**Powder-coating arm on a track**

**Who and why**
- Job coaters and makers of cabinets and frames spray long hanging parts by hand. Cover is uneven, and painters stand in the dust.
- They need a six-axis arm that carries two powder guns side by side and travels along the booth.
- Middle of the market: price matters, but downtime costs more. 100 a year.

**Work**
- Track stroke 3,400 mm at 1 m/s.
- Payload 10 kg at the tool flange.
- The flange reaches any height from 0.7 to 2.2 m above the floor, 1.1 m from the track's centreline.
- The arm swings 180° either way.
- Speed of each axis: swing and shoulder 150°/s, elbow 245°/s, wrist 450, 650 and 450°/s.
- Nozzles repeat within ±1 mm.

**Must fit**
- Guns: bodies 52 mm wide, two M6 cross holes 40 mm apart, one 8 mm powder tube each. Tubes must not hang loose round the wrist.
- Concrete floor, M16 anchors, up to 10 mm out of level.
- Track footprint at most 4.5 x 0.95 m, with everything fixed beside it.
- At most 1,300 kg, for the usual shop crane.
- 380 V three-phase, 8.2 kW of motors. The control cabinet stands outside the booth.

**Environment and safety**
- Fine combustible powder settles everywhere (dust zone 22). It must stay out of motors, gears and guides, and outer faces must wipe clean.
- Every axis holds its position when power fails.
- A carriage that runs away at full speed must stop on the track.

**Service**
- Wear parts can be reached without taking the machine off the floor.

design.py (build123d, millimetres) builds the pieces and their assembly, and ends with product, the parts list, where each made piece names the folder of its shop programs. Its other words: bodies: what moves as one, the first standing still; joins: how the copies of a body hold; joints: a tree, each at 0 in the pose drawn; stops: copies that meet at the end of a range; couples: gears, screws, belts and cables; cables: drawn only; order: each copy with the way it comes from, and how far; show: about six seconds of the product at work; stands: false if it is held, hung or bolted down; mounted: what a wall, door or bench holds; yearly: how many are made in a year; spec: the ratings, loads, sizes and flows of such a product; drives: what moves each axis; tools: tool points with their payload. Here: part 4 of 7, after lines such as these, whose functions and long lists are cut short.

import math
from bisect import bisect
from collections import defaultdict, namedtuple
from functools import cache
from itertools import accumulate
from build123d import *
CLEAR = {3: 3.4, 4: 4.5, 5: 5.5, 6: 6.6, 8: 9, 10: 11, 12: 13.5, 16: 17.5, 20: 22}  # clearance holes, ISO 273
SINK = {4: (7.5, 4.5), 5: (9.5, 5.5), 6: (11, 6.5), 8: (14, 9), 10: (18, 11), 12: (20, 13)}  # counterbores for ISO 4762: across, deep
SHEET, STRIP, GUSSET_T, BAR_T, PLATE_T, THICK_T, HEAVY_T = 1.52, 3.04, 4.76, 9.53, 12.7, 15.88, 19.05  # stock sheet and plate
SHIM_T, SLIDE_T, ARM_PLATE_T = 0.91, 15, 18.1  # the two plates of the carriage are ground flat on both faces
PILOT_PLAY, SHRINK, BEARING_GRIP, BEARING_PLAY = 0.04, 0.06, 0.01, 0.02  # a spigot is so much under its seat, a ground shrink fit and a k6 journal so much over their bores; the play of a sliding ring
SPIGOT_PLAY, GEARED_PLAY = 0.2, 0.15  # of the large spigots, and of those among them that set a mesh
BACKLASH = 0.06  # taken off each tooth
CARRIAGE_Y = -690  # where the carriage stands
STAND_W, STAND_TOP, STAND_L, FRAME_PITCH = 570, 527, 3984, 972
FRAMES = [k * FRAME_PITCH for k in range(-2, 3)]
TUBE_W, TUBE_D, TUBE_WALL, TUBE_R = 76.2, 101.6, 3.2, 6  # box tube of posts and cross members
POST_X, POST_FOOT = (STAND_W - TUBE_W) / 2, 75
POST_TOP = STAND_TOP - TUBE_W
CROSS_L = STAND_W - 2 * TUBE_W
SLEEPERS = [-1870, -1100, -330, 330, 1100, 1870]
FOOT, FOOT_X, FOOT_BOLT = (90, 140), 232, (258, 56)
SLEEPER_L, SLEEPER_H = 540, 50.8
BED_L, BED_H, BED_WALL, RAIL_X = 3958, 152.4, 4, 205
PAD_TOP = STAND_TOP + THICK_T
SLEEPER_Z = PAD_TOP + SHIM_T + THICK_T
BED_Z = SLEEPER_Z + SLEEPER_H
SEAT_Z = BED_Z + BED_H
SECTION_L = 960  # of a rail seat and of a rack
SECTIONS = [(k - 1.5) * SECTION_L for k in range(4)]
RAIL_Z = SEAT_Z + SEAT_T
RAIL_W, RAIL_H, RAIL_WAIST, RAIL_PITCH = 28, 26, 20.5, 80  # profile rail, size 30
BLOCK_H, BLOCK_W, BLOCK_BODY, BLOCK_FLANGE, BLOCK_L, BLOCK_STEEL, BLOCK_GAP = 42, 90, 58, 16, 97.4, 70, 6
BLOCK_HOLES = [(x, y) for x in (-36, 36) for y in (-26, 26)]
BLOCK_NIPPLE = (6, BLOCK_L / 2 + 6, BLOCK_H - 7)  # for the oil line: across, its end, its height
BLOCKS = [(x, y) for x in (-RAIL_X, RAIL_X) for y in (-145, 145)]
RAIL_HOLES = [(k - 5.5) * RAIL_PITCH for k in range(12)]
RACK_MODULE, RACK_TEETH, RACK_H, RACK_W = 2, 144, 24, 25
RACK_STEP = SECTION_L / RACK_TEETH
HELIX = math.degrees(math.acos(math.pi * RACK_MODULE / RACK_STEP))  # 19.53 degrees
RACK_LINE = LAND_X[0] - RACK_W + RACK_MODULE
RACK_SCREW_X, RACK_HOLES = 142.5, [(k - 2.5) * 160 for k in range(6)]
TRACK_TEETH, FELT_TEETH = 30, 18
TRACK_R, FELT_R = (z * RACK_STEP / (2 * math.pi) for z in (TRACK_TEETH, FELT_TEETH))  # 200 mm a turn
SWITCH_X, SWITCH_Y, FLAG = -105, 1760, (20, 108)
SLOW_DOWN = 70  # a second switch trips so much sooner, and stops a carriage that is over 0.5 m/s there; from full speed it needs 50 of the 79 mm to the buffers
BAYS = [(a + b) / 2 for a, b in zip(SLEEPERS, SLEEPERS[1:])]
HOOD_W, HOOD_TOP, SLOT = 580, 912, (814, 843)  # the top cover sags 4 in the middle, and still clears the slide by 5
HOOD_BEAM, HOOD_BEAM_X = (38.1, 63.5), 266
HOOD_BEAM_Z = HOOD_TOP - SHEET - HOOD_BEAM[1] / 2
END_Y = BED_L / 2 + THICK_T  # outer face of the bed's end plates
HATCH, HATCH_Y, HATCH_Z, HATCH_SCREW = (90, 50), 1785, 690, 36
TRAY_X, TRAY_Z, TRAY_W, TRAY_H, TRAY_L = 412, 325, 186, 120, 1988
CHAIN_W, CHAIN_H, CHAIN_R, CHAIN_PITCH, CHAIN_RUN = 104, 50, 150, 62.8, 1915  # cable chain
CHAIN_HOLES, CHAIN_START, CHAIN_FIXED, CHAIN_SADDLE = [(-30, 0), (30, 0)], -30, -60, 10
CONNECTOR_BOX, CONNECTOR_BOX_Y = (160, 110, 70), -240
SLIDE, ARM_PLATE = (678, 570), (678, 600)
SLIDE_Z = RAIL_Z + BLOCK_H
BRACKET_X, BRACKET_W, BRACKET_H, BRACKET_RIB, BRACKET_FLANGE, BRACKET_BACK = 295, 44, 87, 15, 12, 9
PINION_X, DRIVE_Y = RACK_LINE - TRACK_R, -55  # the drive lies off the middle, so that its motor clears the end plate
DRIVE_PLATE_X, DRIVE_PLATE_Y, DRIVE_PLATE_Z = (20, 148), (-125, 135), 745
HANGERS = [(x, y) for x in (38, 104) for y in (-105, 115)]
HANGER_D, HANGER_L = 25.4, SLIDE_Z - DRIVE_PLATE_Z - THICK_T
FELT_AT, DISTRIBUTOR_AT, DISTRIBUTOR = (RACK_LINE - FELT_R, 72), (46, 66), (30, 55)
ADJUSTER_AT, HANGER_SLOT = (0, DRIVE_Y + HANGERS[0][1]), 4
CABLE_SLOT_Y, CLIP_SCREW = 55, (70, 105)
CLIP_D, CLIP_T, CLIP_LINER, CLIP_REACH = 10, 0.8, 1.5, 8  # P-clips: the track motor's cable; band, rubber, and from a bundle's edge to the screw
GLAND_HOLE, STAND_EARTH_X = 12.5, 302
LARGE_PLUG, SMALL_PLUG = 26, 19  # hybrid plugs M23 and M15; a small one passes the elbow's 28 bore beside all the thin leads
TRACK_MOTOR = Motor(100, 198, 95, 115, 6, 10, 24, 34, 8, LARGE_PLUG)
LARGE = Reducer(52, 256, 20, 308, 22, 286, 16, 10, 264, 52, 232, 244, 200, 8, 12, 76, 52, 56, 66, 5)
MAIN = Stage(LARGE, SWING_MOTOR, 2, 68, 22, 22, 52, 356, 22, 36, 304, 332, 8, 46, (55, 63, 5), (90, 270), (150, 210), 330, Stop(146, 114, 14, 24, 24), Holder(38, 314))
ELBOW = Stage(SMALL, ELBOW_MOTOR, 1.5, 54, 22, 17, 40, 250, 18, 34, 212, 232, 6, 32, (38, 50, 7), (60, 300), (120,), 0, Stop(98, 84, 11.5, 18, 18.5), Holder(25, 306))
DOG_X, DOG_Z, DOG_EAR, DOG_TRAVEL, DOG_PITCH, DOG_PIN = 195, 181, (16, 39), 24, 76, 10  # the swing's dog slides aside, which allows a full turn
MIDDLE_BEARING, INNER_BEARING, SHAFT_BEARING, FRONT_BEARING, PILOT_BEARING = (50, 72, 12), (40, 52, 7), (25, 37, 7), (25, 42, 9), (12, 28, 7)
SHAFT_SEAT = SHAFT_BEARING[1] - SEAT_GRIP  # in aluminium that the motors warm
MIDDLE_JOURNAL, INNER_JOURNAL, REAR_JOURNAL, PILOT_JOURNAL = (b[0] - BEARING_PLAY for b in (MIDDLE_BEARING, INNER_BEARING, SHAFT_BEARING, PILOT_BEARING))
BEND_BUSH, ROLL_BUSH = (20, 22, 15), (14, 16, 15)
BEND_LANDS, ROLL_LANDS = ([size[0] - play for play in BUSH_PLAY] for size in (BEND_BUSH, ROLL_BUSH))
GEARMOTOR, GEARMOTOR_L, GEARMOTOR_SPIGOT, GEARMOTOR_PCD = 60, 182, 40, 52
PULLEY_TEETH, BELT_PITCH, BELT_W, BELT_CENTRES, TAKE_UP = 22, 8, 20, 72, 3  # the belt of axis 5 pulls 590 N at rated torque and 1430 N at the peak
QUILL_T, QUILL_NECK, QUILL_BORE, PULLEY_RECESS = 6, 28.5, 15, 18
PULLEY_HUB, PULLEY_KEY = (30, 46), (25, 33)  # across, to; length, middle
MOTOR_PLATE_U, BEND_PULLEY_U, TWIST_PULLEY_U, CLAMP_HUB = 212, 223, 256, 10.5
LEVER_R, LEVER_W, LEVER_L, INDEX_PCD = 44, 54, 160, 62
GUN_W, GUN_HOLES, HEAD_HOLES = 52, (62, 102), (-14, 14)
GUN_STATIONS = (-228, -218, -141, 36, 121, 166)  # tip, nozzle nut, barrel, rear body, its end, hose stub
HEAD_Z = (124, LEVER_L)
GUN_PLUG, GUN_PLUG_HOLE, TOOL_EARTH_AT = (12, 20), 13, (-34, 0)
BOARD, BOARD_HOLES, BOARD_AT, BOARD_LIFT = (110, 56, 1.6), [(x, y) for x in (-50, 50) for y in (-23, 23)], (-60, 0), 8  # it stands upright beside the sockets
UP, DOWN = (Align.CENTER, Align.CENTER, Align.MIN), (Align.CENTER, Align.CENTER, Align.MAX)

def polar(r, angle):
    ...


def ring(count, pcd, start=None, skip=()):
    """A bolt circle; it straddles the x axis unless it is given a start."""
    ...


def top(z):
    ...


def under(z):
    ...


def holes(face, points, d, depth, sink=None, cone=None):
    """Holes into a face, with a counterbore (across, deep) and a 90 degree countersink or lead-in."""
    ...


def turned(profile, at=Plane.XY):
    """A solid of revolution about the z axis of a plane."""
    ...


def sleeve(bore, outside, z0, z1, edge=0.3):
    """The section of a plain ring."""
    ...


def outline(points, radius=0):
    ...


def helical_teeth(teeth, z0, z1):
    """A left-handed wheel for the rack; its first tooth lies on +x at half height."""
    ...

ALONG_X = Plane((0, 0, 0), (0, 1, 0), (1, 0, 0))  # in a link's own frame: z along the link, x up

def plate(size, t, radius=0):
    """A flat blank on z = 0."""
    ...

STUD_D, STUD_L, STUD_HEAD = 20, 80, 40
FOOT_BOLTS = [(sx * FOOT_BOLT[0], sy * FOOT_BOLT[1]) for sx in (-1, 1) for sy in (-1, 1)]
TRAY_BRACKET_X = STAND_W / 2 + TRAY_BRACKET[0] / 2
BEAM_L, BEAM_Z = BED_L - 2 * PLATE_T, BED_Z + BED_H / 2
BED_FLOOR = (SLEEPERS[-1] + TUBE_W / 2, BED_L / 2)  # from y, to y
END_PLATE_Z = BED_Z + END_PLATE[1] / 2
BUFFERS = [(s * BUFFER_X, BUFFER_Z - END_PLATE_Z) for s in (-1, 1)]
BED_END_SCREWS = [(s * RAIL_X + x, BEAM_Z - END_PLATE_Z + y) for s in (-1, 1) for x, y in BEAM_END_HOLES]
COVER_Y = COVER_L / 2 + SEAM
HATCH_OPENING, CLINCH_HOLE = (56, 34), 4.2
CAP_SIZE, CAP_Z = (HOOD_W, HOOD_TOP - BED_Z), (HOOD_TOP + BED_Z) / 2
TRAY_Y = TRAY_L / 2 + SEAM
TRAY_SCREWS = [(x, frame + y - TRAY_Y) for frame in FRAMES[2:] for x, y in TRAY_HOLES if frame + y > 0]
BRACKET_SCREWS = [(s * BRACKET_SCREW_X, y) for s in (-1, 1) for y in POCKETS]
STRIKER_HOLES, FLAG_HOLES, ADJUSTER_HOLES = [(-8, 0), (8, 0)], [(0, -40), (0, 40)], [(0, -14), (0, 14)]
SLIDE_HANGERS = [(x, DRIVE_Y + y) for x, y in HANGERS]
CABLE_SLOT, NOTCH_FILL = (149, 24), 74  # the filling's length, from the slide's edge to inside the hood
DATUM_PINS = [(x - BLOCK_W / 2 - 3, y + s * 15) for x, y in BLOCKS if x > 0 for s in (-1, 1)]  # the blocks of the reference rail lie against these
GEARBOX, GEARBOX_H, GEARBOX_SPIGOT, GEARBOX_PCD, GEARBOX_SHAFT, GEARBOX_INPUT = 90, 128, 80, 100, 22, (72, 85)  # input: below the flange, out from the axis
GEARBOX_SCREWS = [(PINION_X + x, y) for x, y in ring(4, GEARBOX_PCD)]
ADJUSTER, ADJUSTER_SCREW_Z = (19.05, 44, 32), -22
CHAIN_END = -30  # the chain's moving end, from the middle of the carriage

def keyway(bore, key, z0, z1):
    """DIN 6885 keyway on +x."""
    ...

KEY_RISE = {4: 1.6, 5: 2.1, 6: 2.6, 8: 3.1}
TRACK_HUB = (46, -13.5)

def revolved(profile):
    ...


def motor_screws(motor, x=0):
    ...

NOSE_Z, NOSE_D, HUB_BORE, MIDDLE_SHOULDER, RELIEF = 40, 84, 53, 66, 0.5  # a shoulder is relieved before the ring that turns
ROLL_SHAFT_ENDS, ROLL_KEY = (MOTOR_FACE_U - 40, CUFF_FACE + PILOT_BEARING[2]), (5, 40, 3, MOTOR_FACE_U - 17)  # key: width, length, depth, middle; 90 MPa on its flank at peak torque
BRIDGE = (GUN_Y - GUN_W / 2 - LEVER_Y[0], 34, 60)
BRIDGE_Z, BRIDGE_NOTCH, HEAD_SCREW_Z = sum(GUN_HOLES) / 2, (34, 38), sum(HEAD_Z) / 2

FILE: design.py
def make_gun_bridge():
    with BuildPart() as bridge:
        Box(*BRIDGE)
        for s in (-1, 1):
            holes(Plane((s * BRIDGE[0] / 2, 0, 0), (0, 0, 1), (s, 0, 0)), [(z - BRIDGE_Z, 0) for z in GUN_HOLES], 6, 23)
        holes(ALONG_X.offset(BRIDGE[0] / 2), [(0, 0)], GUN_PLUG_HOLE, BRIDGE[0])
        with BuildSketch(Plane.XZ):
            with Locations((0, -BRIDGE[2] / 2)):
                RectangleRounded(BRIDGE_NOTCH[0], 2 * BRIDGE_NOTCH[1], 8)
        extrude(amount=BRIDGE[1], both=True, mode=Mode.SUBTRACT)
    return bridge.part


HEAD = (GUN_W, LEVER_W, HEAD_Z[1] - HEAD_Z[0])


def make_head_block():
    with BuildPart() as head:
        Box(*HEAD)
        holes(top(HEAD[2] / 2), [(0, 0)], 21, HEAD[2])
        for s in (-1, 1):
            holes(Plane((s * GUN_W / 2, 0, 0), (0, 1, 0), (s, 0, 0)), [(y, 0) for y in HEAD_HOLES], 5, 14)
    return head.part


# ================================================================ bought parts
SOCKET_HEAD = {3: (5.5, 2.5), 4: (7, 3), 5: (8.5, 4), 6: (10, 5), 8: (13, 6), 10: (16, 8), 12: (18, 10), 16: (24, 14)}  # ISO 4762: head, key
BUTTON_HEAD = {3: (5.7, 2), 4: (7.6, 2.5), 5: (9.5, 3), 6: (10.5, 4), 8: (14, 5), 10: (17.5, 6)}  # ISO 7380
FLAT_HEAD = {5: (11.2, 3), 8: (17.92, 5), STUD_D: (STUD_HEAD, 12)}  # ISO 10642
NUTS = {"ISO4035 M20": (20, 30, 10), "ISO4035 M8": (8, 13, 4)}  # thread, across flats, height
WASHERS = {5: (5.3, 10, 1), 8: (8.4, 16, 1.6), 10: (10.5, 20, 2)}  # ISO 7089


def hexagon(flats, z0, z1, mode=Mode.ADD):
    with BuildSketch(top(z0), mode=Mode.PRIVATE) as shape:
        RegularPolygon(flats / 2, 6, major_radius=False)
    extrude(shape.sketch, z1 - z0, mode=mode)


@cache
def standard(name):
    """A screw, nut, washer or dowel by its standard name."""
    kind, size = name.split()
    d, length = (*map(int, size.lstrip("M").split("x")), 0)[:2]
    shank = [(0, -length), (d, -length, 0.1 * d)]
    with BuildPart() as piece:
        if kind == "ISO4762":
            head, key = SOCKET_HEAD[d]
            add(turned([*shank, (d, 0), (head, 0), (head, d, 0.09 * d), (0, d)]))
            hexagon(key, 0.45 * d, d, Mode.SUBTRACT)
        elif kind == "ISO7380":
            head, key = BUTTON_HEAD[d]
            add(turned([*shank, (d, 0), (head, 0), (head, 0.08 * d), (0.88 * head, 0.25 * d), (0.5 * head, 0.55 * d), (0, 0.55 * d)]))
            hexagon(key, 0.15 * d, d, Mode.SUBTRACT)
        elif kind == "ISO10642":
            head, key = FLAT_HEAD[d]
            add(turned([*shank, (d, (d - head) / 2), (head, 0), (0, 0)]))
            hexagon(key, -0.4 * d, 0, Mode.SUBTRACT)
        elif kind == "ISO4026":
            add(turned([*shank, (d, 0), (0, 0)]))
            hexagon(d / 2, -0.4 * length, 0, Mode.SUBTRACT)
        elif kind == "ISO2338":
            add(turned([(0, 0), (d, 0, 0.1 * d), (d, length, 0.1 * d), (0, length)]))
        elif kind == "ISO7089":
            bore, outside, t = WASHERS[d]
            add(turned([(bore, 0), (outside, 0), (outside, t), (bore, t)]))
        elif kind == "ISO4017":  # M5
            add(turned([*shank, (d, 0), (0, 0)]))
            hexagon(8, 0, 3.5)
        elif kind == "CLINCH":  # M3
            add(turned([(d, -0.9), (CLINCH_HOLE, -0.9), (CLINCH_HOLE, 0), (6.3, 0), (6.3, 1.5), (d, 1.5)]))
        else:
            d, flats, high = NUTS[name]
            hexagon(flats, 0, high)
            holes(top(high), [(0, 0)], d, high)
    return piece.part


def inner_ring(size):
    bore, outside, width = size
    return revolved(sleeve(bore, bore + (0.46 if width > 10 else 0.32) * (outside - bore), 0, width, 0.2))


def outer_ring(size):
    """With the rollers or balls and the seals, which stand a little back."""
    bore, outside, width = size
    inside, land = bore + (0.46 if width > 10 else 0.32) * (outside - bore) + 0.1, outside - 0.34 * (outside - bore)
    return revolved([(inside, 0.3), (land, 0.3), (land, 0), (outside, 0, 0.2), (outside, width, 0.2), (land, width), (land, width - 0.3), (inside, width - 0.3)])


def lip_seal(size):
    """Its back is z = 0, and its lip points up, toward the grease."""
    bore, outside, width = size
    step = min((outside - bore) / 12, 1)
    return revolved([(bore + 3 * step, 0), (outside, 0, 0.4), (outside, width), (outside - 3 * step, width), (outside - 3 * step, 1.5), (bore + 5 * step, 1.5), (bore + 4 * step, width - step),
                     (bore + 1.5 * step, width - step), (bore, width - 2.5 * step), (bore, width - 3 * step)])


def bush(size):
    return revolved(sleeve(size[0], size[1], 0, size[2], 0.2))


def rail_section(play):
    w, n, h = RAIL_W / 2 + play, RAIL_WAIST / 2 + play, RAIL_H
    half = [(w, -play), (w, h * 0.45), (n, h * 0.58), (n, h * 0.68), (w, h * 0.8), (w, h * 0.95 + play), (w - h * 0.05, h + play)]
    return Plane.XZ * outline(half + [(-x, z) for x, z in half[::-1]])


RAIL_SCREWS, RAIL_SINK = [s + y for s in SECTIONS for y in RAIL_HOLES], 12


def make_rail():
    with BuildPart() as rail:
        extrude(rail_section(0), 2 * SECTION_L, both=True)
        holes(top(RAIL_H), [(0, y) for y in RAIL_SCREWS], CLEAR[8], RAIL_H, sink=(SINK[8][0], RAIL_SINK))
    return rail.part


RACK_SCREWS = [s + y for s in SECTIONS for y in RACK_HOLES]


def make_rack():
    """Helical, module 2; the pitch line is x = 0 and the teeth face -x. Its four butted lengths are drawn as one."""
    lean, flank, count = math.tan(math.radians(HELIX)), math.tan(math.radians(20)) / math.cos(math.radians(HELIX)), 2 * RACK_TEETH + 2
    gap = [(x, s * (RACK_STEP / 4 + BACKLASH / 2 - x * flank)) for s in (-1, 1) for x in (-RACK_MODULE, 1.25 * RACK_MODULE)[::-s]]
    teeth = [(x, y + k * RACK_STEP + lean * RACK_H / 2, -RACK_H / 2) for k in range(-count, count + 1) for x, y in gap]
    back = [(RACK_W - RACK_MODULE, y, z) for _, y, z in (teeth[-1], teeth[0])]
    with BuildPart() as rack:
        add(Solid.extrude(Face(Wire.make_polygon(teeth + back)), (0, -lean * RACK_H, RACK_H)))
        with Locations([(0, s * (2 * SECTION_L + 20), 0) for s in (-1, 1)]):
            Box(60, 40, 30, mode=Mode.SUBTRACT)
        holes(top(RACK_H / 2), [(RACK_SCREW_X - RACK_LINE, y) for y in RACK_SCREWS], CLEAR[6], RACK_H, sink=SINK[6])
    return rack.part


def make_guide_block():
    with BuildPart() as guide:
        with Locations((0, 0, BLOCK_H)):
            Box(BLOCK_BODY, BLOCK_STEEL, BLOCK_H - BLOCK_GAP, align=DOWN)
            Box(BLOCK_W, BLOCK_STEEL, BLOCK_FLANGE, align=DOWN)
        with Locations((0, 0, BLOCK_GAP)):  # end caps with their scrapers
            Box(BLOCK_BODY - 2, BLOCK_L, BLOCK_H - BLOCK_GAP - 2, align=UP)
        with Locations((0, 0, BLOCK_NIPPLE[2])):
            Cylinder(BLOCK_NIPPLE[0] / 2, BLOCK_NIPPLE[1], rotation=(90, 0, 0), align=UP)
        extrude(rail_section(0.15), BLOCK_L, both=True, mode=Mode.SUBTRACT)
        holes(top(BLOCK_H), BLOCK_HOLES, 10, BLOCK_FLANGE)
    return guide.part


def reducer_case(r):
    """z = 0 is the seat of the flange."""
    with BuildPart() as case:
        add(turned([(r.carrier + 0.6, -r.spigot_l), (r.spigot - SPIGOT_PLAY, -r.spigot_l, 1), (r.spigot - SPIGOT_PLAY, 0), (r.flange, 0, 1), (r.flange, r.flange_t, 1), (r.body, r.flange_t), (r.body, r.out - 7, 1),
                    (r.carrier + 0.6, r.out - 7), (r.carrier + 0.6, 4.3), (r.carrier + 8.6, 4.3), (r.carrier + 8.6, -4.3), (r.carrier + 0.6, -4.3)]))
        holes(top(r.flange_t), ring(r.count, r.pcd), r.screw, r.flange_t)
        if r is LARGE:
            with BuildSketch(top(-r.spigot_l)):
                with PolarLocations(0, 2, angular_range=180):
                    Rectangle(r.carrier + 6, 12)
                Circle(r.input / 2 + 8)
                Circle(r.bore / 2, mode=Mode.SUBTRACT)
            extrude(amount=1.7)
    return case.part


def carrier_grip(r):
    return r.out + r.spigot_l - 2 - SINK[r.bolt][1] - 1


def reducer_carrier(r):
    low = 2 - r.spigot_l
    with BuildPart() as carrier:
        add(turned([(r.input + 0.6, low), (r.carrier, low, 1), (r.carrier, -4), (r.carrier + 8, -4), (r.carrier + 8, 4), (r.carrier, 4), (r.carrier, r.out - 6), (r.lip, r.out - 6), (r.lip, r.out, 0.5),
                    (r.input + 0.6, r.out), (r.input + 0.6, 14.3), (r.input + 8.6, 14.3), (r.input + 8.6, 5.7), (r.input + 0.6, 5.7)]))
        holes(under(low), ring(r.bolts, r.bolt_pcd), CLEAR[r.bolt], r.out - low, sink=(SINK[r.bolt][0], SINK[r.bolt][1] + 1))
    return carrier.part


def reducer_input(r):
    low, high = 2 - r.spigot_l, r.out - 2
    with BuildPart() as shaft:
        add(turned([(r.bore, low), (r.input, low), (r.input, 6), (r.input + 8, 6), (r.input + 8, 14), (r.input, 14), (r.input, high), (r.pilot, high), (r.pilot, high - 3), (r.bore, high - 3)]))
        holes(top(high), ring(6, r.input_pcd), r.input_screw, 14)
    return shaft.part


def motor_plug(m):
    """Where the hybrid cable plugs in: on the -x side, at the encoder's end."""
    return -m.frame / 2 - 16, 0, m.length - 24


def motor_case(m):
    """A servo motor with brake and encoder; its flange lies on z = 0 and its shaft points down."""
    half, nick = m.frame / 2, m.frame * 0.2
    with BuildPart() as case:
        add(plate((m.frame, m.frame), m.flange, 7))
        with BuildSketch(top(m.flange)) as stack:
            Rectangle(m.frame, m.frame)
            chamfer(stack.vertices(), nick * 1.55)
        extrude(amount=m.length - m.flange - 32)
        add(turned([(0, m.length - 32), (m.frame - 16, m.length - 32), (m.frame - 16, m.length, 4), (0, m.length)]))
        add(turned([(0, -3), (m.spigot, -3, 0.5), (m.spigot, 0), (0, 0)]))
        with Locations((-half - 2, 0, motor_plug(m)[2])):  # keyed socket
            Cylinder(m.plug / 2, 28, rotation=(0, 90, 0))
        holes(top(m.flange), motor_screws(m), CLEAR[m.screw], m.flange)
        add(turned([(0, -3), (m.shaft + 4.2, -3), (m.shaft + 4.2, 19.8), (m.frame * 0.55 + 0.4, 19.8), (m.frame * 0.55 + 0.4, m.length - 79.8), (0, m.length - 79.8)]), mode=Mode.SUBTRACT)
    return case.part


def keyed_end(d, key, z0, z1):
    """A parallel key in a shaft's end, on +x."""
    with Locations((0, 0, z0)):
        Box(d / 2 + KEY_RISE[key], key, z1 - z0, align=(Align.MIN, Align.CENTER, Align.MIN))


def motor_rotor(m):
    with BuildPart() as rotor:
        add(turned([(0, -m.shaft_l), (m.shaft, -m.shaft_l, 0.5), (m.shaft, -5), (m.shaft + 4, -5), (m.shaft + 4, 20), (m.frame * 0.55, 20), (m.frame * 0.55, m.length - 80), (0, m.length - 80)]))
        keyed_end(m.shaft, m.key, 2 - m.shaft_l, -7)
    return rotor.part


GEARBOX_FLANGE = Plane((0, GEARBOX_INPUT[1], -GEARBOX_INPUT[0]), (1, 0, 0), (0, 1, 0))  # the track motor sits here
GEARBOX_SHAFT_L = RAIL_Z + RACK_H - DRIVE_PLATE_Z - 2
GEARBOX_COLLAR = RAIL_Z + TRACK_HUB[1] - DRIVE_PLATE_Z


def make_track_gearbox():
    """Right-angle planetary gearbox; the output flange is z = 0."""
    m = TRACK_MOTOR
    with BuildPart() as case:
        with Locations((0, 0, -GEARBOX_H)):
            add(plate((GEARBOX, GEARBOX), GEARBOX_H, 5))
        add(turned([(0, 0), (GEARBOX_SPIGOT - PILOT_PLAY, 0), (GEARBOX_SPIGOT - PILOT_PLAY, 8, 0.5), (0, 8)]))
        with Locations(GEARBOX_FLANGE):
            Box(m.frame, m.frame, GEARBOX_INPUT[1] - GEARBOX / 2, align=DOWN)
        holes(top(0), ring(4, GEARBOX_PCD), 6, 16)
        holes(GEARBOX_FLANGE, motor_screws(m), m.screw, 16)
        holes(GEARBOX_FLANGE, [(0, 0)], 40.4, 62.2, sink=(m.spigot + PILOT_PLAY, 4))
        add(turned([(0, 8), (30.2, 8), (30.2, -19.8), (45, -19.8), (45, -90.2), (0, -90.2)]), mode=Mode.SUBTRACT)
    return case.part


def make_track_gearbox_output():
    with BuildPart() as shaft:
        add(turned([(0, -90), (44.6, -90), (44.6, -20), (30, -20), (30, GEARBOX_COLLAR), (GEARBOX_SHAFT, GEARBOX_COLLAR), (GEARBOX_SHAFT, GEARBOX_SHAFT_L, 0.5), (0, GEARBOX_SHAFT_L)]))
        keyed_end(GEARBOX_SHAFT, 6, GEARBOX_COLLAR + 1, GEARBOX_SHAFT_L - 2)
        holes(top(GEARBOX_SHAFT_L), [(0, 0)], 8, 19)  # centre hole DIN 332
    return shaft.part


def make_track_gearbox_input():
    m = TRACK_MOTOR
    with BuildPart() as coupling:
        add(turned([(0, -62), (40, -62), (40, -5), (m.shaft, -5), (m.shaft, -m.shaft_l - 1), (0, -m.shaft_l - 1)]))
        keyway(m.shaft, m.key, -m.shaft_l - 1, -5)
    return coupling.part


FELT_Z = RAIL_Z - DRIVE_PLATE_Z - THICK_T


def make_felt_pinion():
    with BuildPart() as felt:
        add(helical_teeth(FELT_TEETH, 0, RACK_H))
        holes(top(RACK_H), [(0, 0)], 12.1, RACK_H)
    return felt.part


def make_felt_axle():
    with BuildPart() as axle:
        add(turned([(0, -12), (10, -12, 1), (10, 0), (18, 0), (18, FELT_Z - 0.2), (12, FELT_Z - 0.2), (12, FELT_Z + RACK_H + 0.2), (20, FELT_Z + RACK_H + 0.2), (20, FELT_Z + RACK_H + 3), (0, FELT_Z + RACK_H + 3)]))
        hexagon(6, FELT_Z + RACK_H - 2, FELT_Z + RACK_H + 3, Mode.SUBTRACT)
    return axle.part


def on_stud(d, high):
    """The oiler and its distributor: a round body on a hexagon with an M10 stud."""
    with BuildPart() as piece:
        add(turned([(0, -10), (10, -10, 1), (10, 0), (16, 0), (16, 6), (d, 6, 1), (d, high, 1), (0, high)]))
        hexagon(17, 0, 6)
    return piece.part


def buffer(d, length, thread, stud):
    return revolved([(0, -stud), (thread, -stud, 0.5), (thread, 0), (d, 0), (d, length, 3), (0, length)])


def make_shoulder_screw():
    """Its shoulder stands on z = 0."""
    with BuildPart() as screw:
        add(turned([(0, -13), (8, -13, 0.8), (8, 0), (DOG_PIN, 0), (DOG_PIN, 10), (16, 10), (16, 17, 0.7), (0, 17)]))
        hexagon(5, 13, 17, Mode.SUBTRACT)
    return screw.part


SWITCH_TOP = SLIDE_Z - BAR_T - 2 - RAIL_Z - STRIP


def make_limit_switch():
    """Inductive, M12, with its upper nut; it looks up."""
    with BuildPart() as switch:
        add(turned([(0, -32), (12, -32, 0.5), (12, SWITCH_TOP, 0.5), (0, SWITCH_TOP)]))
        hexagon(17, 0, 4)
    return switch.part


def panel_nut(d, flats, high):
    with BuildPart() as nut:
        hexagon(flats, 0, high)
        holes(top(high), [(0, 0)], d, high)
    return nut.part


def make_gland():
    """M12 x 1.5; its hexagon sits on z = 0."""
    with BuildPart() as gland:
        add(turned([(0, -6), (12, -6, 0.5), (12, 0), (11.6, 0), (11.6, 7), (14, 7), (14, 19, 2), (0, 19)]))
        hexagon(14, 0, 4.6)
        hexagon(14, 7, 14)
        holes(top(19), [(0, 0)], 6.5, 25)
    return gland.part


CLIP_W = 12  # width of the steel band
CLIP_BEND = 1.5  # inner radius of the upper leg's bend
CLIP_HOLE = 5.3  # screw hole
CLIP_END = 6  # from the screw to the legs' end
CLIP_RUN = 5.34  # straight rubber on the lower leg
CLIP_ARC = 285  # how far the rubber goes round the loop
CLIP_WIDE = 14.4  # width over the rubber


def clip_band(d):
    screw = d / 2 + CLIP_REACH
    r, b = d / 2 + CLIP_LINER + CLIP_T / 2, CLIP_BEND + CLIP_T / 2  # to the middle of the band: the loop, the upper leg's bend
    zl, zu = r + CLIP_T / 2, 1.5 * CLIP_T + 0.2
    fall = math.asin((zl - zu - b) / (r + b))
    xb = (r + b) * math.cos(fall)
    deg = math.degrees(fall)
    with BuildPart() as band:
        with BuildLine(Plane.XZ) as path:
            Line((screw + CLIP_END, CLIP_T / 2), (0, CLIP_T / 2))
            CenterArc((0, zl), r, -90, -270 - deg)
            CenterArc((xb, zu + b), b, 180 - deg, 90 + deg)
            Line((xb, zu), (screw + CLIP_END, zu))
        with BuildSketch(Plane(origin=(screw + CLIP_END, 0, CLIP_T / 2), x_dir=(0, 1, 0), z_dir=(-1, 0, 0))):
            Rectangle(CLIP_W, CLIP_T)
        sweep(path=path.line)
        with Locations((screw, 0)):
            Cylinder(CLIP_HOLE / 2, 10, mode=Mode.SUBTRACT)
        fillet(band.edges().filter_by(Axis.Z).group_by(Axis.X)[-1], 0.4 * CLIP_W)  # the legs' rounded ends
    return band.part


def clip_liner(d):
    r = d / 2 + CLIP_LINER  # the band's inside
    zl = r + CLIP_T
    with BuildPart() as liner:
        with BuildSketch(Plane.YZ) as channel:  # a channel that grips the band's edges
            with Locations((0, (CLIP_T + CLIP_LINER - 0.8) / 2)):
                Rectangle(CLIP_WIDE, CLIP_T + CLIP_LINER + 0.8)
            with Locations((0, CLIP_T / 2)):
                Rectangle(CLIP_W + 0.1, CLIP_T + 0.1, mode=Mode.SUBTRACT)
            with Locations((0, -0.5)):
                Rectangle(CLIP_W - 4, 1.2, mode=Mode.SUBTRACT)
        extrude(amount=CLIP_RUN)
        revolve(channel.sketch, axis=Axis((0, 0, zl), (0, 1, 0)), revolution_arc=CLIP_ARC)
        split(bisect_by=Plane.XY)  # the screw presses the lips flat on the face below
    return liner.part


EARTH_HOLE = 5.3  # hole in the palm
EARTH_B = 8.5  # palm width
EARTH_T = 1.7  # palm thickness
EARTH_L = 20  # length overall
EARTH_TUBE = 4.8  # tube diameter
EARTH_INNER = 3.1  # tube bore
EARTH_BARREL = 7  # tube length for the crimp


def make_earth_lug():
    end = EARTH_L - EARTH_B / 2
    with BuildPart() as lug:
        with BuildSketch():
            Circle(EARTH_B / 2)
            with Locations((EARTH_B / 4, 0)):
                Rectangle(EARTH_B / 2 + 0.2, EARTH_B)
            Circle(EARTH_HOLE / 2, mode=Mode.SUBTRACT)
        extrude(amount=EARTH_T)
        with BuildSketch(Plane.YZ.offset(EARTH_B / 2)):  # the flat palm opens into the tube
            with Locations((0, EARTH_T / 2)):
                RectangleRounded(EARTH_B, EARTH_T, 0.2 * EARTH_T)
        with BuildSketch(Plane.YZ.offset(end - EARTH_BARREL)):
            with Locations((0, EARTH_TUBE / 2)):
                RectangleRounded(EARTH_TUBE, EARTH_TUBE, EARTH_TUBE / 2 - 0.02)  # as good as round
        loft()
        with BuildSketch(Plane.YZ.offset(end - EARTH_BARREL)):
            with Locations((0, EARTH_TUBE / 2)):
                Circle(EARTH_TUBE / 2)
        extrude(amount=EARTH_BARREL)
        with BuildSketch(Plane.YZ.offset(end)):
            with Locations((0, EARTH_TUBE / 2)):
                Circle(EARTH_INNER / 2)
        extrude(amount=-EARTH_BARREL, mode=Mode.SUBTRACT)
        with Locations((end - EARTH_BARREL + 1.3, 0, EARTH_TUBE)):
            Cylinder(0.8, EARTH_TUBE, mode=Mode.SUBTRACT)  # to see that the wire is home
    return lug.part


TOOTHED_T = 0.6


def make_toothed_washer():
    """DIN 6797 A, M5, pressed flat."""
    bore, outside, _ = WASHERS[5]
    with BuildPart() as washer:
        with BuildSketch():
            Circle(outside / 2)
            Circle(bore / 2, mode=Mode.SUBTRACT)
            with PolarLocations(outside / 2, 8):
                Rectangle(2, 1.4, mode=Mode.SUBTRACT)
        extrude(amount=TOOTHED_T)
    return washer.part


def o_ring(middle, cord):
    with BuildPart() as seal:
        Torus(middle / 2, cord / 2)
    return seal.part


def make_grease_nipple():
    with BuildPart() as nipple:
        add(turned([(0, -6.5), (8, -6.5, 0.8), (8, 3), (5, 4), (5, 5.5), (6.5, 6.5), (6.5, 7.5), (4, 9.5), (0, 9.5)]))
        hexagon(9, 0, 3)
    return nipple.part


def panel_socket(size):
    """A keyed panel socket with its plug in it; the panel's face is z = 0."""
    d, end = size.d, size.length
    return revolved([(0, -16), (d, -16, 1), (d, 0), (d + 7, 0), (d + 7, 3), (d + 3, 3), (d + 3, end - 10, 2), (d - 7, end - 10), (d - 9, end), (0, end)])


PURGE_INLET, RELIEF_VALVE, PRESSURE_SWITCH, GUN_COUPLER = (16, 22, 9), (18, 14, 6), (26, 28, 9), (15, 36, 14)  # body across and long, thread's length


def panel_fitting(size, bore=0):
    """A round body on an M12 x 1.5 thread, with its sealing ring; the panel's face is z = 0."""
    d, length, stud = size
    return revolved([(bore, -stud), (12, -stud, 0.5), (12, 0), (d, 0), (d, length, 1), (bore, length)])


def make_standoff():
    with BuildPart() as post:
        hexagon(5.5, 0, BOARD_LIFT)
        Cylinder(1.5, 4, align=DOWN)
        holes(top(BOARD_LIFT), [(0, 0)], 3, 6)
    return post.part


CHAIN_TURN = (CHAIN_RUN + CHAIN_START + CARRIAGE_Y + CHAIN_END) / 2  # where its bend begins
CHAIN_FOOT = Plane((0, CHAIN_FIXED, -CHAIN_H / 2), (1, 0, 0), (0, 0, -1))


def make_cable_chain():
    """Plastic links with side plates and cross bars, and the fixed bracket; the lower run lies along z = 0. It rolls with the carriage, but is drawn as one rigid piece."""
    lower, bend, upper = CHAIN_TURN - CHAIN_START, math.pi * CHAIN_R, CHAIN_TURN - CARRIAGE_Y - CHAIN_END
    count = round((lower + bend + upper) / CHAIN_PITCH)

    def pin(s):
        y, z = polar(CHAIN_R, math.degrees(min(max(s - lower, 0), bend) / CHAIN_R) - 90)
        return Vector(CHAIN_START + min(s, lower) - max(s - lower - bend, 0) + y, CHAIN_R + z)

    pins = [pin(k * (lower + bend + upper) / count) for k in range(count + 1)]
    links = [Location((a + b) / 2, math.degrees(math.atan2((b - a).Y, (b - a).X))) for a, b in zip(pins, pins[1:])]
    with BuildSketch(Plane.YZ) as side:
        with Locations(links):
            Rectangle(CHAIN_PITCH - 5, CHAIN_H)
        with Locations(pins[:-1]):
            Rectangle(CHAIN_H - 20, CHAIN_H - 20)
        with Locations((CHAIN_START - 28, 0)):
            Rectangle(52, CHAIN_H)
    with BuildSketch(Plane.YZ) as bars:
        with Locations([link * Pos(0, z) for link in links for z in (3 - CHAIN_H / 2, CHAIN_H / 2 - 3)]):
            Rectangle(20, 4)
        with Locations((CHAIN_START - 30, 4 - CHAIN_H / 2)):
            Rectangle(36, 8)
    with BuildPart() as chain:
        extrude(bars.sketch, CHAIN_W / 2 - 8, both=True)
        for s in (-1, 1):
            extrude(Pos(s * CHAIN_W / 2, 0, 0) * side.sketch, 8, (-s, 0, 0))
        holes(CHAIN_FOOT, CHAIN_HOLES, 6, 8)
    return chain.part


def make_chain_bracket():
    """The moving bracket straddles the chain's last link; its top is z = 0."""
    with BuildPart() as bracket:
        Box(CHAIN_W + 12, 80, CHAIN_H + CHAIN_SADDLE, align=DOWN)
        with Locations((0, 0, 0.1 - CHAIN_SADDLE)):
            Box(CHAIN_W + 0.2, 80, CHAIN_H + 1, align=DOWN, mode=Mode.SUBTRACT)
        holes(top(0), CHAIN_HOLES, 6, CHAIN_SADDLE)
    return bracket.part


def make_connector_box():
    """The cabinet's leads are plugged on here."""
    with BuildPart() as box:
        add(plate(CONNECTOR_BOX[:2], CONNECTOR_BOX[2], 8))
        with Locations(Plane((0, -CONNECTOR_BOX[1] / 2, CONNECTOR_BOX[2] / 2), (1, 0, 0), (0, -1, 0))):
            with GridLocations(36, 0, 4, 1):
                Cylinder(14, 18, align=UP)
        holes(under(0), CHAIN_HOLES, 6, 12)
    return box.part


def gearmotor_case():
    """Servo motor with brake and planetary gearhead; the flange is z = 0 and the output points up."""
    with BuildPart() as case:
        add(turned([(0, -62), (GEARMOTOR, -62), (GEARMOTOR, 0, 0.5), (GEARMOTOR_SPIGOT, 0), (GEARMOTOR_SPIGOT, 3, 0.5), (0, 3)]))
        with Locations((0, 0, 18 - GEARMOTOR_L)):
            add(plate((GEARMOTOR, GEARMOTOR), GEARMOTOR_L - 80, 9))
        add(turned([(0, -GEARMOTOR_L), (SMALL_PLUG, -GEARMOTOR_L, 1), (SMALL_PLUG, 18 - GEARMOTOR_L), (0, 18 - GEARMOTOR_L)]))  # keyed socket
        holes(top(0), ring(4, GEARMOTOR_PCD), 5, 12)
        add(turned([(0, 3), (22.2, 3), (22.2, -9.8), (34.4, -9.8), (34.4, -50.2), (0, -50.2)]), mode=Mode.SUBTRACT)
    return case.part


def gearmotor_output():
    with BuildPart() as shaft:
        add(turned([(0, -50), (34, -50), (34, -10), (22, -10), (22, 4), (ROLL_BUSH[0] + 0.03, 4), (ROLL_BUSH[0] + 0.03, -41), (0, -41)]))
        keyway(ROLL_BUSH[0], ROLL_KEY[0], -41, 4)
    return shaft.part


def parallel_key(width, length, high):
    with BuildPart() as key:
        with BuildSketch():
            SlotOverall(length, width)
        extrude(amount=high)
    return key.part

PULLEY_R, PULLEY_W, PULLEY_FLANGE = PULLEY_TEETH * BELT_PITCH / (2 * math.pi) - 0.8, BELT_W + 2, (60, 0.8)
PULLEY_SCREW = ALONG_X.offset(PULLEY_HUB[0] / 2).shift_origin((PULLEY_HUB[0] / 2, 0, PULLEY_KEY[1]))


def toothed_wheel(flange_z):
    """8 mm pitch, with one flange: the two pulleys of a belt have theirs on opposite sides, so that they slide together with the belt on."""
    with BuildPart(mode=Mode.PRIVATE) as wheel:
        with BuildSketch():
            Circle(PULLEY_R)
            with PolarLocations(PULLEY_R - 1, PULLEY_TEETH):
                Circle(2.5, mode=Mode.SUBTRACT)
        extrude(amount=PULLEY_W)
        with Locations((0, 0, flange_z)):
            Cylinder(PULLEY_FLANGE[0] / 2, PULLEY_FLANGE[1], align=UP)
    return wheel.part


def make_motor_pulley():
    """It is bored for two bearings from z = 0; its hub lies beyond them, and has a set screw over the key."""
    with BuildPart() as wheel:
        add(toothed_wheel(0))
        Cylinder(PULLEY_HUB[0] / 2, PULLEY_HUB[1], align=UP)
        holes(under(0), [(0, 0)], 34, PULLEY_RECESS + RELIEF, sink=(SHAFT_SEAT, PULLEY_RECESS), cone=SHAFT_BEARING[1] + 1)
        holes(under(0), [(0, 0)], ROLL_BUSH[0] + 0.03, PULLEY_HUB[1])
        keyway(ROLL_BUSH[0], ROLL_KEY[0], 0, PULLEY_HUB[1])
        holes(PULLEY_SCREW, [(0, 0)], 4, PULLEY_HUB[0] / 2)
    return wheel.part


CLAMP_BORES = {"bend": BEND_LANDS[0], "twist": REAR_JOURNAL}


def clamp_seat(name):
    """Where the head of the screw bears that draws a pulley's hub shut."""
    return Plane((CLAMP_BORES[name] / 2 + 4.5, 5, -(CLAMP_HUB + 1) / 2), (1, 0, 0), (0, 1, 0))


def clamp_pulley(name, nose=0):
    """Its slit hub lies below z = 0, and is cut free from the wheel half way round; a nose bears on the shaft's bearing."""
    bore, seat = CLAMP_BORES[name], clamp_seat(name)
    with BuildPart() as wheel:
        Cylinder(bore / 2 + 11, CLAMP_HUB, align=DOWN)
        for across, deep in ((1.5, CLAMP_HUB), (PULLEY_FLANGE[0], 1)):
            Box(PULLEY_R, across, deep, align=(Align.MIN, Align.CENTER, Align.MAX), mode=Mode.SUBTRACT)
        with Locations(seat * Pos(-SINK[5][0] / 2, 0)):
            Box(PULLEY_R, CLAMP_HUB, PULLEY_R, align=(Align.MIN, Align.CENTER, Align.MIN), mode=Mode.SUBTRACT)
        holes(seat, [(0, 0)], 5, PULLEY_R, sink=(CLEAR[5], seat.origin.Y))
        add(toothed_wheel(PULLEY_W - PULLEY_FLANGE[1]))
        Cylinder(bore / 2 + 1.75, PULLEY_W + nose, align=UP)
        holes(top(PULLEY_W + nose), [(0, 0)], bore, PULLEY_W + nose + CLAMP_HUB)
    return wheel.part


def make_belt():
    """Drawn without its teeth."""
    with BuildPart() as belt:
        with BuildSketch(top((PULLEY_W - BELT_W) / 2)):
            with Locations((BELT_CENTRES / 2, 0)):
                SlotCenterToCenter(BELT_CENTRES, 2 * PULLEY_R + 4.8)
                SlotCenterToCenter(BELT_CENTRES, 2 * PULLEY_R, mode=Mode.SUBTRACT)
        extrude(amount=BELT_W)
    return belt.part


def make_gun_body():
    """z runs back along the gun from the pivot; the screws cross it along x."""
    z0, z1 = GUN_STATIONS[3:5]
    with BuildPart() as rear:
        with Locations((0, 0, z0)):
            add(plate((GUN_W, 48), z1 - z0, 14))
        chamfer(rear.faces().sort_by(Axis.Z)[-1].edges(), 5)
        add(turned([(0, z1), (20, z1), (20, z1 + 14), (0, z1 + 14)]))
        with Locations(Plane((GUN_W / 2, 0, BRIDGE_Z), (0, 0, 1), (1, 0, 0))):  # its socket, with the cable's plug
            Cylinder(GUN_PLUG[0] / 2, GUN_PLUG[1], align=UP)
        holes(Plane((GUN_W / 2, 0, 0), (0, 0, 1), (1, 0, 0)), [(z, 0) for z in GUN_HOLES], CLEAR[6], GUN_W)
    return rear.part


def make_gun_barrel():
    z0, z1 = GUN_STATIONS[2:4]
    return revolved([(0, z0), (39, z0, 1), (48, z0 + 55), (50, z1), (0, z1)])


def make_gun_nozzle_nut():
    z0, z1 = GUN_STATIONS[1:3]
    return revolved([(0, z0), (23, z0), (35, z0 + 24), (36, z1), (0, z1)])


def make_gun_nozzle():
    z0, z1 = GUN_STATIONS[:2]
    with BuildPart() as nozzle:
        add(turned([(0, z0), (20, z0, 3), (21, z1), (0, z1)]))
        with Locations((0, 0, z0)):  # flat-spray slot
            Box(22, 3, 6, align=UP, mode=Mode.SUBTRACT)
    return nozzle.part


def make_gun_hose_stub():
    """A push-in fitting: the 8 mm powder tube goes inside it."""
    z0, z1 = GUN_STATIONS[4] + 14, GUN_STATIONS[5]
    return revolved([(0, z0), (17, z0), (17, z0 + 12), (14, z1), (8, z1), (8, z0 + 2), (0, z0 + 2)])


# ================================================================ where the pieces stand, in the order that they go together
PLACES, BODIES = defaultdict(list), defaultdict(list)
X, Y, Z = Vector(1, 0, 0), Vector(0, 1, 0), Vector(0, 0, 1)
HALF_TURN, FLIP = Rot(0, 0, 180), under(0).location
ALONG_Y = Plane((0, 0, 0), (-1, 0, 0), (0, 1, 0)).location
FASTENERS = {"ISO4762": "Cap screw", "ISO7380": "Button screw", "ISO10642": "Countersunk screw", "ISO4026": "Set screw", "ISO2338": "Dowel", "ISO7089": "Washer", "ISO4035": "Lock nut",
             "ISO4017": "Hexagon screw", "CLINCH": "Clinch nut"}
STANDARDS = {}


def numbers(vector):
    return [round(v, 4) + 0.0 for v in vector]


def axis_of(spot):
    return Plane(spot).z_dir


def each(name):
    return [f"{name}-{k + 1}" for k in range(len(PLACES[name]))]


def place(name, body, spots):
    """Notes where copies of a piece stand and what they move with, and gives their names."""
    PLACES[name] += spots
    names = each(name)[-len(spots):]
    BODIES[body] += names
    return names


def step(names, way, travel):
    """They come in from a way, or along a path of several moves."""
    return {"put": names, "path": [numbers(move) for move in way]} if isinstance(way, list) else {"put": names, "from": numbers(way), "travel": travel}


def put(name, body, spots, way=1, travel=100, alone=False):
    """The steps that bring copies in: along a vector or a path, or from the +z side of their own axis (1) or from its -z side (-1)."""
    spots = spots if isinstance(spots, list) else [spots]
    names = place(name, body, spots)
    if not isinstance(way, int):
        return [step(batch, way, travel) for batch in ([[n] for n in names] if alone else [names])]
    batches = defaultdict(list)
    for copy, spot in zip(names, spots):
        batches[copy if alone else "", tuple(numbers(axis_of(spot) * way))].append(copy)
    return [step(batch, direction, travel) for (_, direction), batch in batches.items()]


def fasten(size, body, spots, way=1):
    kind, thread = size.split()
    STANDARDS[name := f"{FASTENERS[kind]} {thread}"] = size
    return put(name, body, spots, way, int(thread.partition("x")[2] or 25) + 5)


def at(frame, points, z=0):
    return [frame * Pos(x, y, z) for x, y in points]


def both(spots):
    """These, and the same half a turn about the middle of the track."""
    return [turn * spot for turn in (Location(), HALF_TURN) for spot in spots]


def group(name, steps, way, travel=0):
    return [{"group": name, "steps": steps}, step([f"@{name}"], way, travel)]


def bearing(name, outer, inner, spot, way, travel=40):
    return [step(place(f"{name} outer ring", outer, [spot]) + place(f"{name} inner ring", inner, [spot]), axis_of(spot) * way, travel)]


def copies(name, shape):
    return [spot * shape for spot in PLACES[name]]


# ---------------------------------------------------------------- stand and bed
POSTS = [(s * POST_X, y) for y in FRAMES for s in (-1, 1)]
SOLE_Z = POST_FOOT - HEAVY_T
CROSS_Z = (POST_FOOT + TUBE_W / 2, STAND_TOP - TUBE_W / 2)
FOOT_STEPS = [
    *put("Floor plate", "stand", [Pos(0, y, 0) for y in FRAMES]),
    *put("Levelling screw", "stand", [spot * FLIP for spot in at(Location(), POSTS)]),
    *fasten("ISO4035 M20", "stand", at(Location(), POSTS, HEAVY_T)),
    *fasten("ISO4035 M20", "stand", at(Location(), POSTS, SOLE_Z - NUTS["ISO4035 M20"][2]))]


def gusset(x, y, way):
    return Plane((x, y, POST_TOP), way, Z.cross(way)).offset(-GUSSET_T / 2).location


BEAM_GUSSETS = [(k, s) for k, (_, y) in enumerate(POSTS) for s in (-1, 1) if s * y < FRAMES[-1]]
STAND_STEPS = [
    *put("Post", "stand", at(Location(), POSTS, (POST_FOOT + POST_TOP) / 2)),
    *put("Sole", "stand", at(Location(), POSTS, SOLE_Z), -Z),
    *put("Cross member", "stand", [Pos(0, y, CROSS_Z[0]) * ALONG_X.location for y in FRAMES], Y, 150),
    *put("Stand beam", "stand", [Pos(s * POST_X, 0, CROSS_Z[1]) * ALONG_Y for s in (-1, 1)], Z),
    *put("Cross member", "stand", [Pos(0, y, CROSS_Z[1]) * ALONG_X.location for y in FRAMES], Z),
    *put("Beam cap", "stand", both([Pos(s * POST_X, STAND_L / 2, CROSS_Z[1]) * ALONG_Y for s in (-1, 1)])),
    *put("Gusset", "stand", [gusset(POSTS[k][0], POSTS[k][1] + s * TUBE_D / 2, Y * s) for k, s in BEAM_GUSSETS], 1, 60),
    *put("Gusset", "stand", [gusset(math.copysign(CROSS_L / 2, x), y, X * math.copysign(1, -x)) for x, y in POSTS], 1, 70),
    *put("End pad", "stand", [Pos(0, y, STAND_TOP) for y in (SLEEPERS[0], SLEEPERS[-1])]),
    *put("Pad", "stand", [Pos(0, y, STAND_TOP) for y in SLEEPERS[1:-1]]),
    *put("Tray bracket", "stand", [Pos(TRAY_BRACKET_X, y, TRAY_Z) * Rot(0, 0, -90) for y in FRAMES], X)]
BED_STEPS = [
    *put("Sleeper", "stand", [Pos(0, y, SLEEPER_Z + SLEEPER_H / 2) * ALONG_X.location for y in SLEEPERS], Z),
    *put("Bed beam", "stand", both([Pos(RAIL_X, 0, BEAM_Z) * ALONG_Y]), Z),
    *put("Bed beam end", "stand", both([Pos(s * RAIL_X, BEAM_L / 2, BEAM_Z) * ALONG_Y for s in (-1, 1)])),
    *put("Bed floor", "stand", both([Pos(0, sum(BED_FLOOR) / 2, BED_Z - STRIP)]), -Z),
    *put("Bed foot", "stand", both([Pos(FOOT_X, y, PAD_TOP + SHIM_T) for y in SLEEPERS]), -Z),
    *put("Rail seat", "stand", both([Pos(0, y, SEAT_Z) for y in SECTIONS]), alone=True)]
TRAYS = [Pos(TRAY_X, 0, TRAY_Z) * spot for spot in both([Pos(0, TRAY_Y)])]
SWITCH_PLATES = [Pos(0, s * SWITCH_Y, RAIL_Z) for s in (-1, 1)]
SWITCHES = [(SWITCH_X, s * y) for y in (SWITCH_Y, SWITCH_Y - SLOW_DOWN) for s in (-1, 1)]
CARRIAGE = Pos(0, CARRIAGE_Y)
END_PLATES = both([Pos(0, BED_L / 2, END_PLATE_Z) * ALONG_Y])
SIDE_COVERS = {"Left side cover": 1, "Right side cover": -1}
PANS = [Pos(0, y, BED_Z - SHEET) for y in BAYS]
STAND_EARTH = Pos(STAND_EARTH_X, 0, TRAY_Z) * Rot(0, 0, -90)
TRAY_EARTH = TRAYS[1] * Pos(*TRAY_SCREWS[0], SHEET) * Rot(0, 0, 90)  # under a screw of the tray that carries the connector box


def side_cover_steps(name, hand, turn):
    """A side cover gets its hatch, and slides in from the side."""
    hatch = turn * Pos(HOOD_W / 2, hand * HATCH_Y, HATCH_Z) * ALONG_X.location
    screws = [(-HATCH_SCREW, 0), (HATCH_SCREW, 0)]
    steps = [*put(name, "stand", turn * Pos(0, hand * COVER_Y, BED_Z)), *fasten("CLINCH M3", "stand", at(hatch * FLIP, screws, SHEET)),
             *put("Hatch", "stand", hatch), *fasten("ISO7380 M3x6", "stand", at(hatch, screws, SHEET))]
    return group(each(name)[-1].lower(), steps, axis_of(hatch), 120)


def gland_steps(body, spots, wall, name="Gland"):
    return [*put(name, body, spots, 1, 16), *put("Gland nut", body, [spot * FLIP * Pos(0, 0, wall) for spot in spots], 1, 10)]


def earth_steps(body, spot, length=8):
    """The toothed washer bites through the paint and locks the lug."""
    lug = spot * Pos(0, 0, TOOTHED_T)
    return [*put("Toothed washer", body, spot, 1, 10), *put("Earth lug", body, lug, 1, 10), *fasten("ISO7089 M5", body, lug * Pos(0, 0, EARTH_T)),
            *fasten(f"ISO7380 M5x{length}", body, lug * Pos(0, 0, EARTH_T + WASHERS[5][2]))]


ORDER = [
    *group("feet", FOOT_STEPS, Z, 100),
    *group("stand", STAND_STEPS, Z, 100),
    *put("Tray", "stand", TRAYS, [Z * 2, X * 250]),
    *fasten("ISO7380 M5x6", "stand", at(TRAYS[0], TRAY_SCREWS, SHEET) + at(TRAYS[1], TRAY_SCREWS[1:], SHEET)),
    *earth_steps("stand", STAND_EARTH),
    *earth_steps("stand", TRAY_EARTH, 10),
    *put("Shim", "stand", both([Pos(FOOT_X, y, PAD_TOP) for y in SLEEPERS])),
    *group("bed", BED_STEPS, Z, 100),
    *fasten("ISO4762 M12x30", "stand", [spot for y in SLEEPERS for spot in at(Pos(0, y), FOOT_BOLTS, SLEEPER_Z)]),
    *put("Rail", "stand", [Pos(s * RAIL_X, 0, RAIL_Z) for s in (-1, 1)]),
    *fasten("ISO4762 M8x25", "stand", [Pos(s * RAIL_X, y, RAIL_Z + RAIL_H - RAIL_SINK) for s in (-1, 1) for y in RAIL_SCREWS]),
    *put("Rack", "stand", Pos(RACK_LINE, 0, RAIL_Z + RACK_H / 2)),
    *fasten("ISO4762 M6x30", "stand", [Pos(RACK_SCREW_X, y, RAIL_Z + RACK_H - SINK[6][1]) for y in RACK_SCREWS]),
    *put("Switch plate", "stand", SWITCH_PLATES),
    *fasten("ISO4762 M6x12", "stand", [spot * Pos(-RACK_SCREW_X, y, STRIP) for spot in SWITCH_PLATES for y in RACK_HOLES[2:4]]),
    *put("Limit switch", "stand", at(Location(), SWITCHES, RAIL_Z + STRIP)),
    *put("Switch nut", "stand", [spot * FLIP for spot in at(Location(), SWITCHES, RAIL_Z)], 1, 40),
    *[s for row in (1, -1) for s in put("Guide block", "carriage", [spot * Rot(0, 0, 90 - 90 * row) for spot in at(CARRIAGE, [p for p in BLOCKS if p[1] * row > 0], RAIL_Z)], -Y, 1600)],
    *put("End plate", "stand", END_PLATES),
    *fasten("ISO10642 M8x25", "stand", [spot for end in END_PLATES for spot in at(end, BED_END_SCREWS, THICK_T)]),
    *put("Buffer", "stand", [spot * FLIP for end in END_PLATES for spot in at(end, BUFFERS)], 1, 15)]

# ---------------------------------------------------------------- carriage
TRACK_DRIVE = CARRIAGE * Pos(0, DRIVE_Y)
GEARBOX_AT = TRACK_DRIVE * Pos(PINION_X, 0, DRIVE_PLATE_Z)
PINION_AT = TRACK_DRIVE * Pos(PINION_X, 0, RAIL_Z) * Rot(0, 0, -math.degrees((CARRIAGE_Y + DRIVE_Y) / TRACK_R))
FELT_WHEEL_AT = TRACK_DRIVE * Pos(*FELT_AT, RAIL_Z) * Rot(0, 0, -math.degrees((CARRIAGE_Y + DRIVE_Y + FELT_AT[1]) / FELT_R))
TRACK_MOTOR_AT = GEARBOX_AT * GEARBOX_FLANGE.location
DRIVE_TOP, SLIDE_TOP = DRIVE_PLATE_Z + THICK_T, SLIDE_Z + SLIDE_T
CLIP, CLIP_LEGS = CARRIAGE * Pos(CLIP_SCREW[0], CLIP_SCREW[1] - CLIP_D / 2 - CLIP_REACH, SLIDE_TOP) * Rot(0, 0, 90), 2 * CLIP_T + 0.2
CLIPS = {CLIP_D: "Clip", MAIN.holder.bundle: "Main clip", ELBOW.holder.bundle: "Arm clip"}  # those of the harness have long legs, so that the screw passes the loop


def clip_steps(d, body, spot, length):
    """The spot lies under the bundle, with x toward the screw."""
    screw = spot * Pos(d / 2 + CLIP_REACH, 0, CLIP_LEGS)
    return [step([copy for part in ("band", "liner") for copy in place(f"{CLIPS[d]} {part}", body, [spot])], axis_of(spot), 20),
            *fasten("ISO7089 M5", body, screw), *fasten(f"ISO7380 M5x{length}", body, screw * Pos(0, 0, WASHERS[5][2]))]


ADJUSTING_SCREW = CARRIAGE * Pos(0, ADJUSTER_AT[1], SLIDE_Z + ADJUSTER_SCREW_Z) * HALF_TURN * ALONG_X.location


def motor_steps(name, spin, spot, body, rotor):
    return [step(place(f"{name} motor", body, [spot]) + place(f"{name} motor rotor", rotor, [spot * spin]), axis_of(spot), 60)]


TRACK_DRIVE_STEPS = [
    *put("Drive plate", "carriage", TRACK_DRIVE * Pos(0, 0, DRIVE_PLATE_Z)),
    step(place("Track gearbox", "carriage", [GEARBOX_AT]) + place("Track gearbox output", "track pinion", [PINION_AT * Pos(0, 0, DRIVE_PLATE_Z - RAIL_Z)]) + place("Track gearbox input", "track motor", [TRACK_MOTOR_AT]), -Z, 80),
    *fasten("ISO4762 M6x20", "carriage", at(TRACK_DRIVE, GEARBOX_SCREWS, DRIVE_TOP - SINK[6][1])),
    *motor_steps("Track", Location(), TRACK_MOTOR_AT, "carriage", "track motor"),
    *fasten("ISO4762 M6x20", "carriage", at(TRACK_MOTOR_AT, motor_screws(TRACK_MOTOR), TRACK_MOTOR.flange)),
    *put("Track pinion", "track pinion", PINION_AT),
    *fasten("ISO4026 M6x8", "track pinion", PINION_AT * Pos(GEARBOX_SHAFT / 2 + KEY_RISE[6] + 8, 0, TRACK_HUB[1] / 2) * ALONG_X.location),
    *put("Pinion washer", "track pinion", PINION_AT * Pos(0, 0, RACK_H), 1, 20),
    *fasten("ISO7380 M8x20", "track pinion", PINION_AT * Pos(0, 0, RACK_H + GUSSET_T)),
    step(place("Felt pinion", "felt pinion", [FELT_WHEEL_AT]) + place("Felt pinion axle", "carriage", at(TRACK_DRIVE, [FELT_AT], DRIVE_TOP)), Z, 60),
    *put("Distributor", "carriage", at(TRACK_DRIVE, [DISTRIBUTOR_AT], DRIVE_TOP)),
    *put("Hanger", "carriage", at(TRACK_DRIVE, HANGERS, DRIVE_TOP))]
CARRIAGE_STEPS = [
    *put("Slide", "carriage", CARRIAGE * Pos(0, 0, SLIDE_Z)),
    *fasten("ISO2338 6x20", "carriage", at(CARRIAGE, DATUM_PINS, SLIDE_TOP - 20)),
    *put("Notch filling", "carriage", CARRIAGE * Pos((SLIDE[0] - NOTCH_FILL) / 2, CABLE_SLOT_Y, SLIDE_Z)),
    *put("Side bracket", "carriage", [CARRIAGE * spot for spot in both([Pos(BRACKET_X, 0, SLIDE_TOP + BRACKET_H / 2) * ALONG_X.location])], Z),
    *fasten("ISO10642 M8x25", "carriage", [spot * FLIP for spot in at(CARRIAGE, BRACKET_SCREWS, SLIDE_Z)]),
    *clip_steps(CLIP_D, "carriage", CLIP, 10),
    *put("Flag", "carriage", CARRIAGE * Pos(SWITCH_X, 0, SLIDE_Z - BAR_T), -Z),
    *fasten("ISO4762 M6x25", "carriage", at(CARRIAGE * Pos(SWITCH_X, 0), FLAG_HOLES, SLIDE_TOP)),
    *put("Adjusting block", "carriage", CARRIAGE * Pos(*ADJUSTER_AT, SLIDE_Z), -Z),
    *fasten("ISO4762 M6x30", "carriage", at(CARRIAGE * Pos(*ADJUSTER_AT), ADJUSTER_HOLES, SLIDE_TOP)),
    *group("track drive", TRACK_DRIVE_STEPS, -Z, 100),
    *fasten("ISO7089 M10", "carriage", at(CARRIAGE, SLIDE_HANGERS, SLIDE_TOP)),
    *fasten("ISO4762 M10x90", "carriage", at(CARRIAGE, SLIDE_HANGERS, SLIDE_TOP + 2)),
    *fasten("ISO4026 M8x50", "carriage", ADJUSTING_SCREW * Pos(0, 0, 50 + HANGER_D / 2 - HANGERS[0][0])),
    *fasten("ISO4035 M8", "carriage", ADJUSTING_SCREW * Pos(0, 0, ADJUSTER[0] / 2))]
TOP_COVERS, END_CAPS = both([Pos(0, COVER_Y, HOOD_TOP)]), both([Pos(0, END_Y, CAP_Z) * ALONG_Y])
HOOD_BEAM_STEPS = [
    *put("Hood beam", "stand", [Pos(s * HOOD_BEAM_X, 0, HOOD_BEAM_Z) * ALONG_Y for s in (-1, 1)], Z),
    *put("Hood beam end", "stand", both([Pos(s * HOOD_BEAM_X, BEAM_L / 2, HOOD_BEAM_Z) * ALONG_Y for s in (-1, 1)]))]
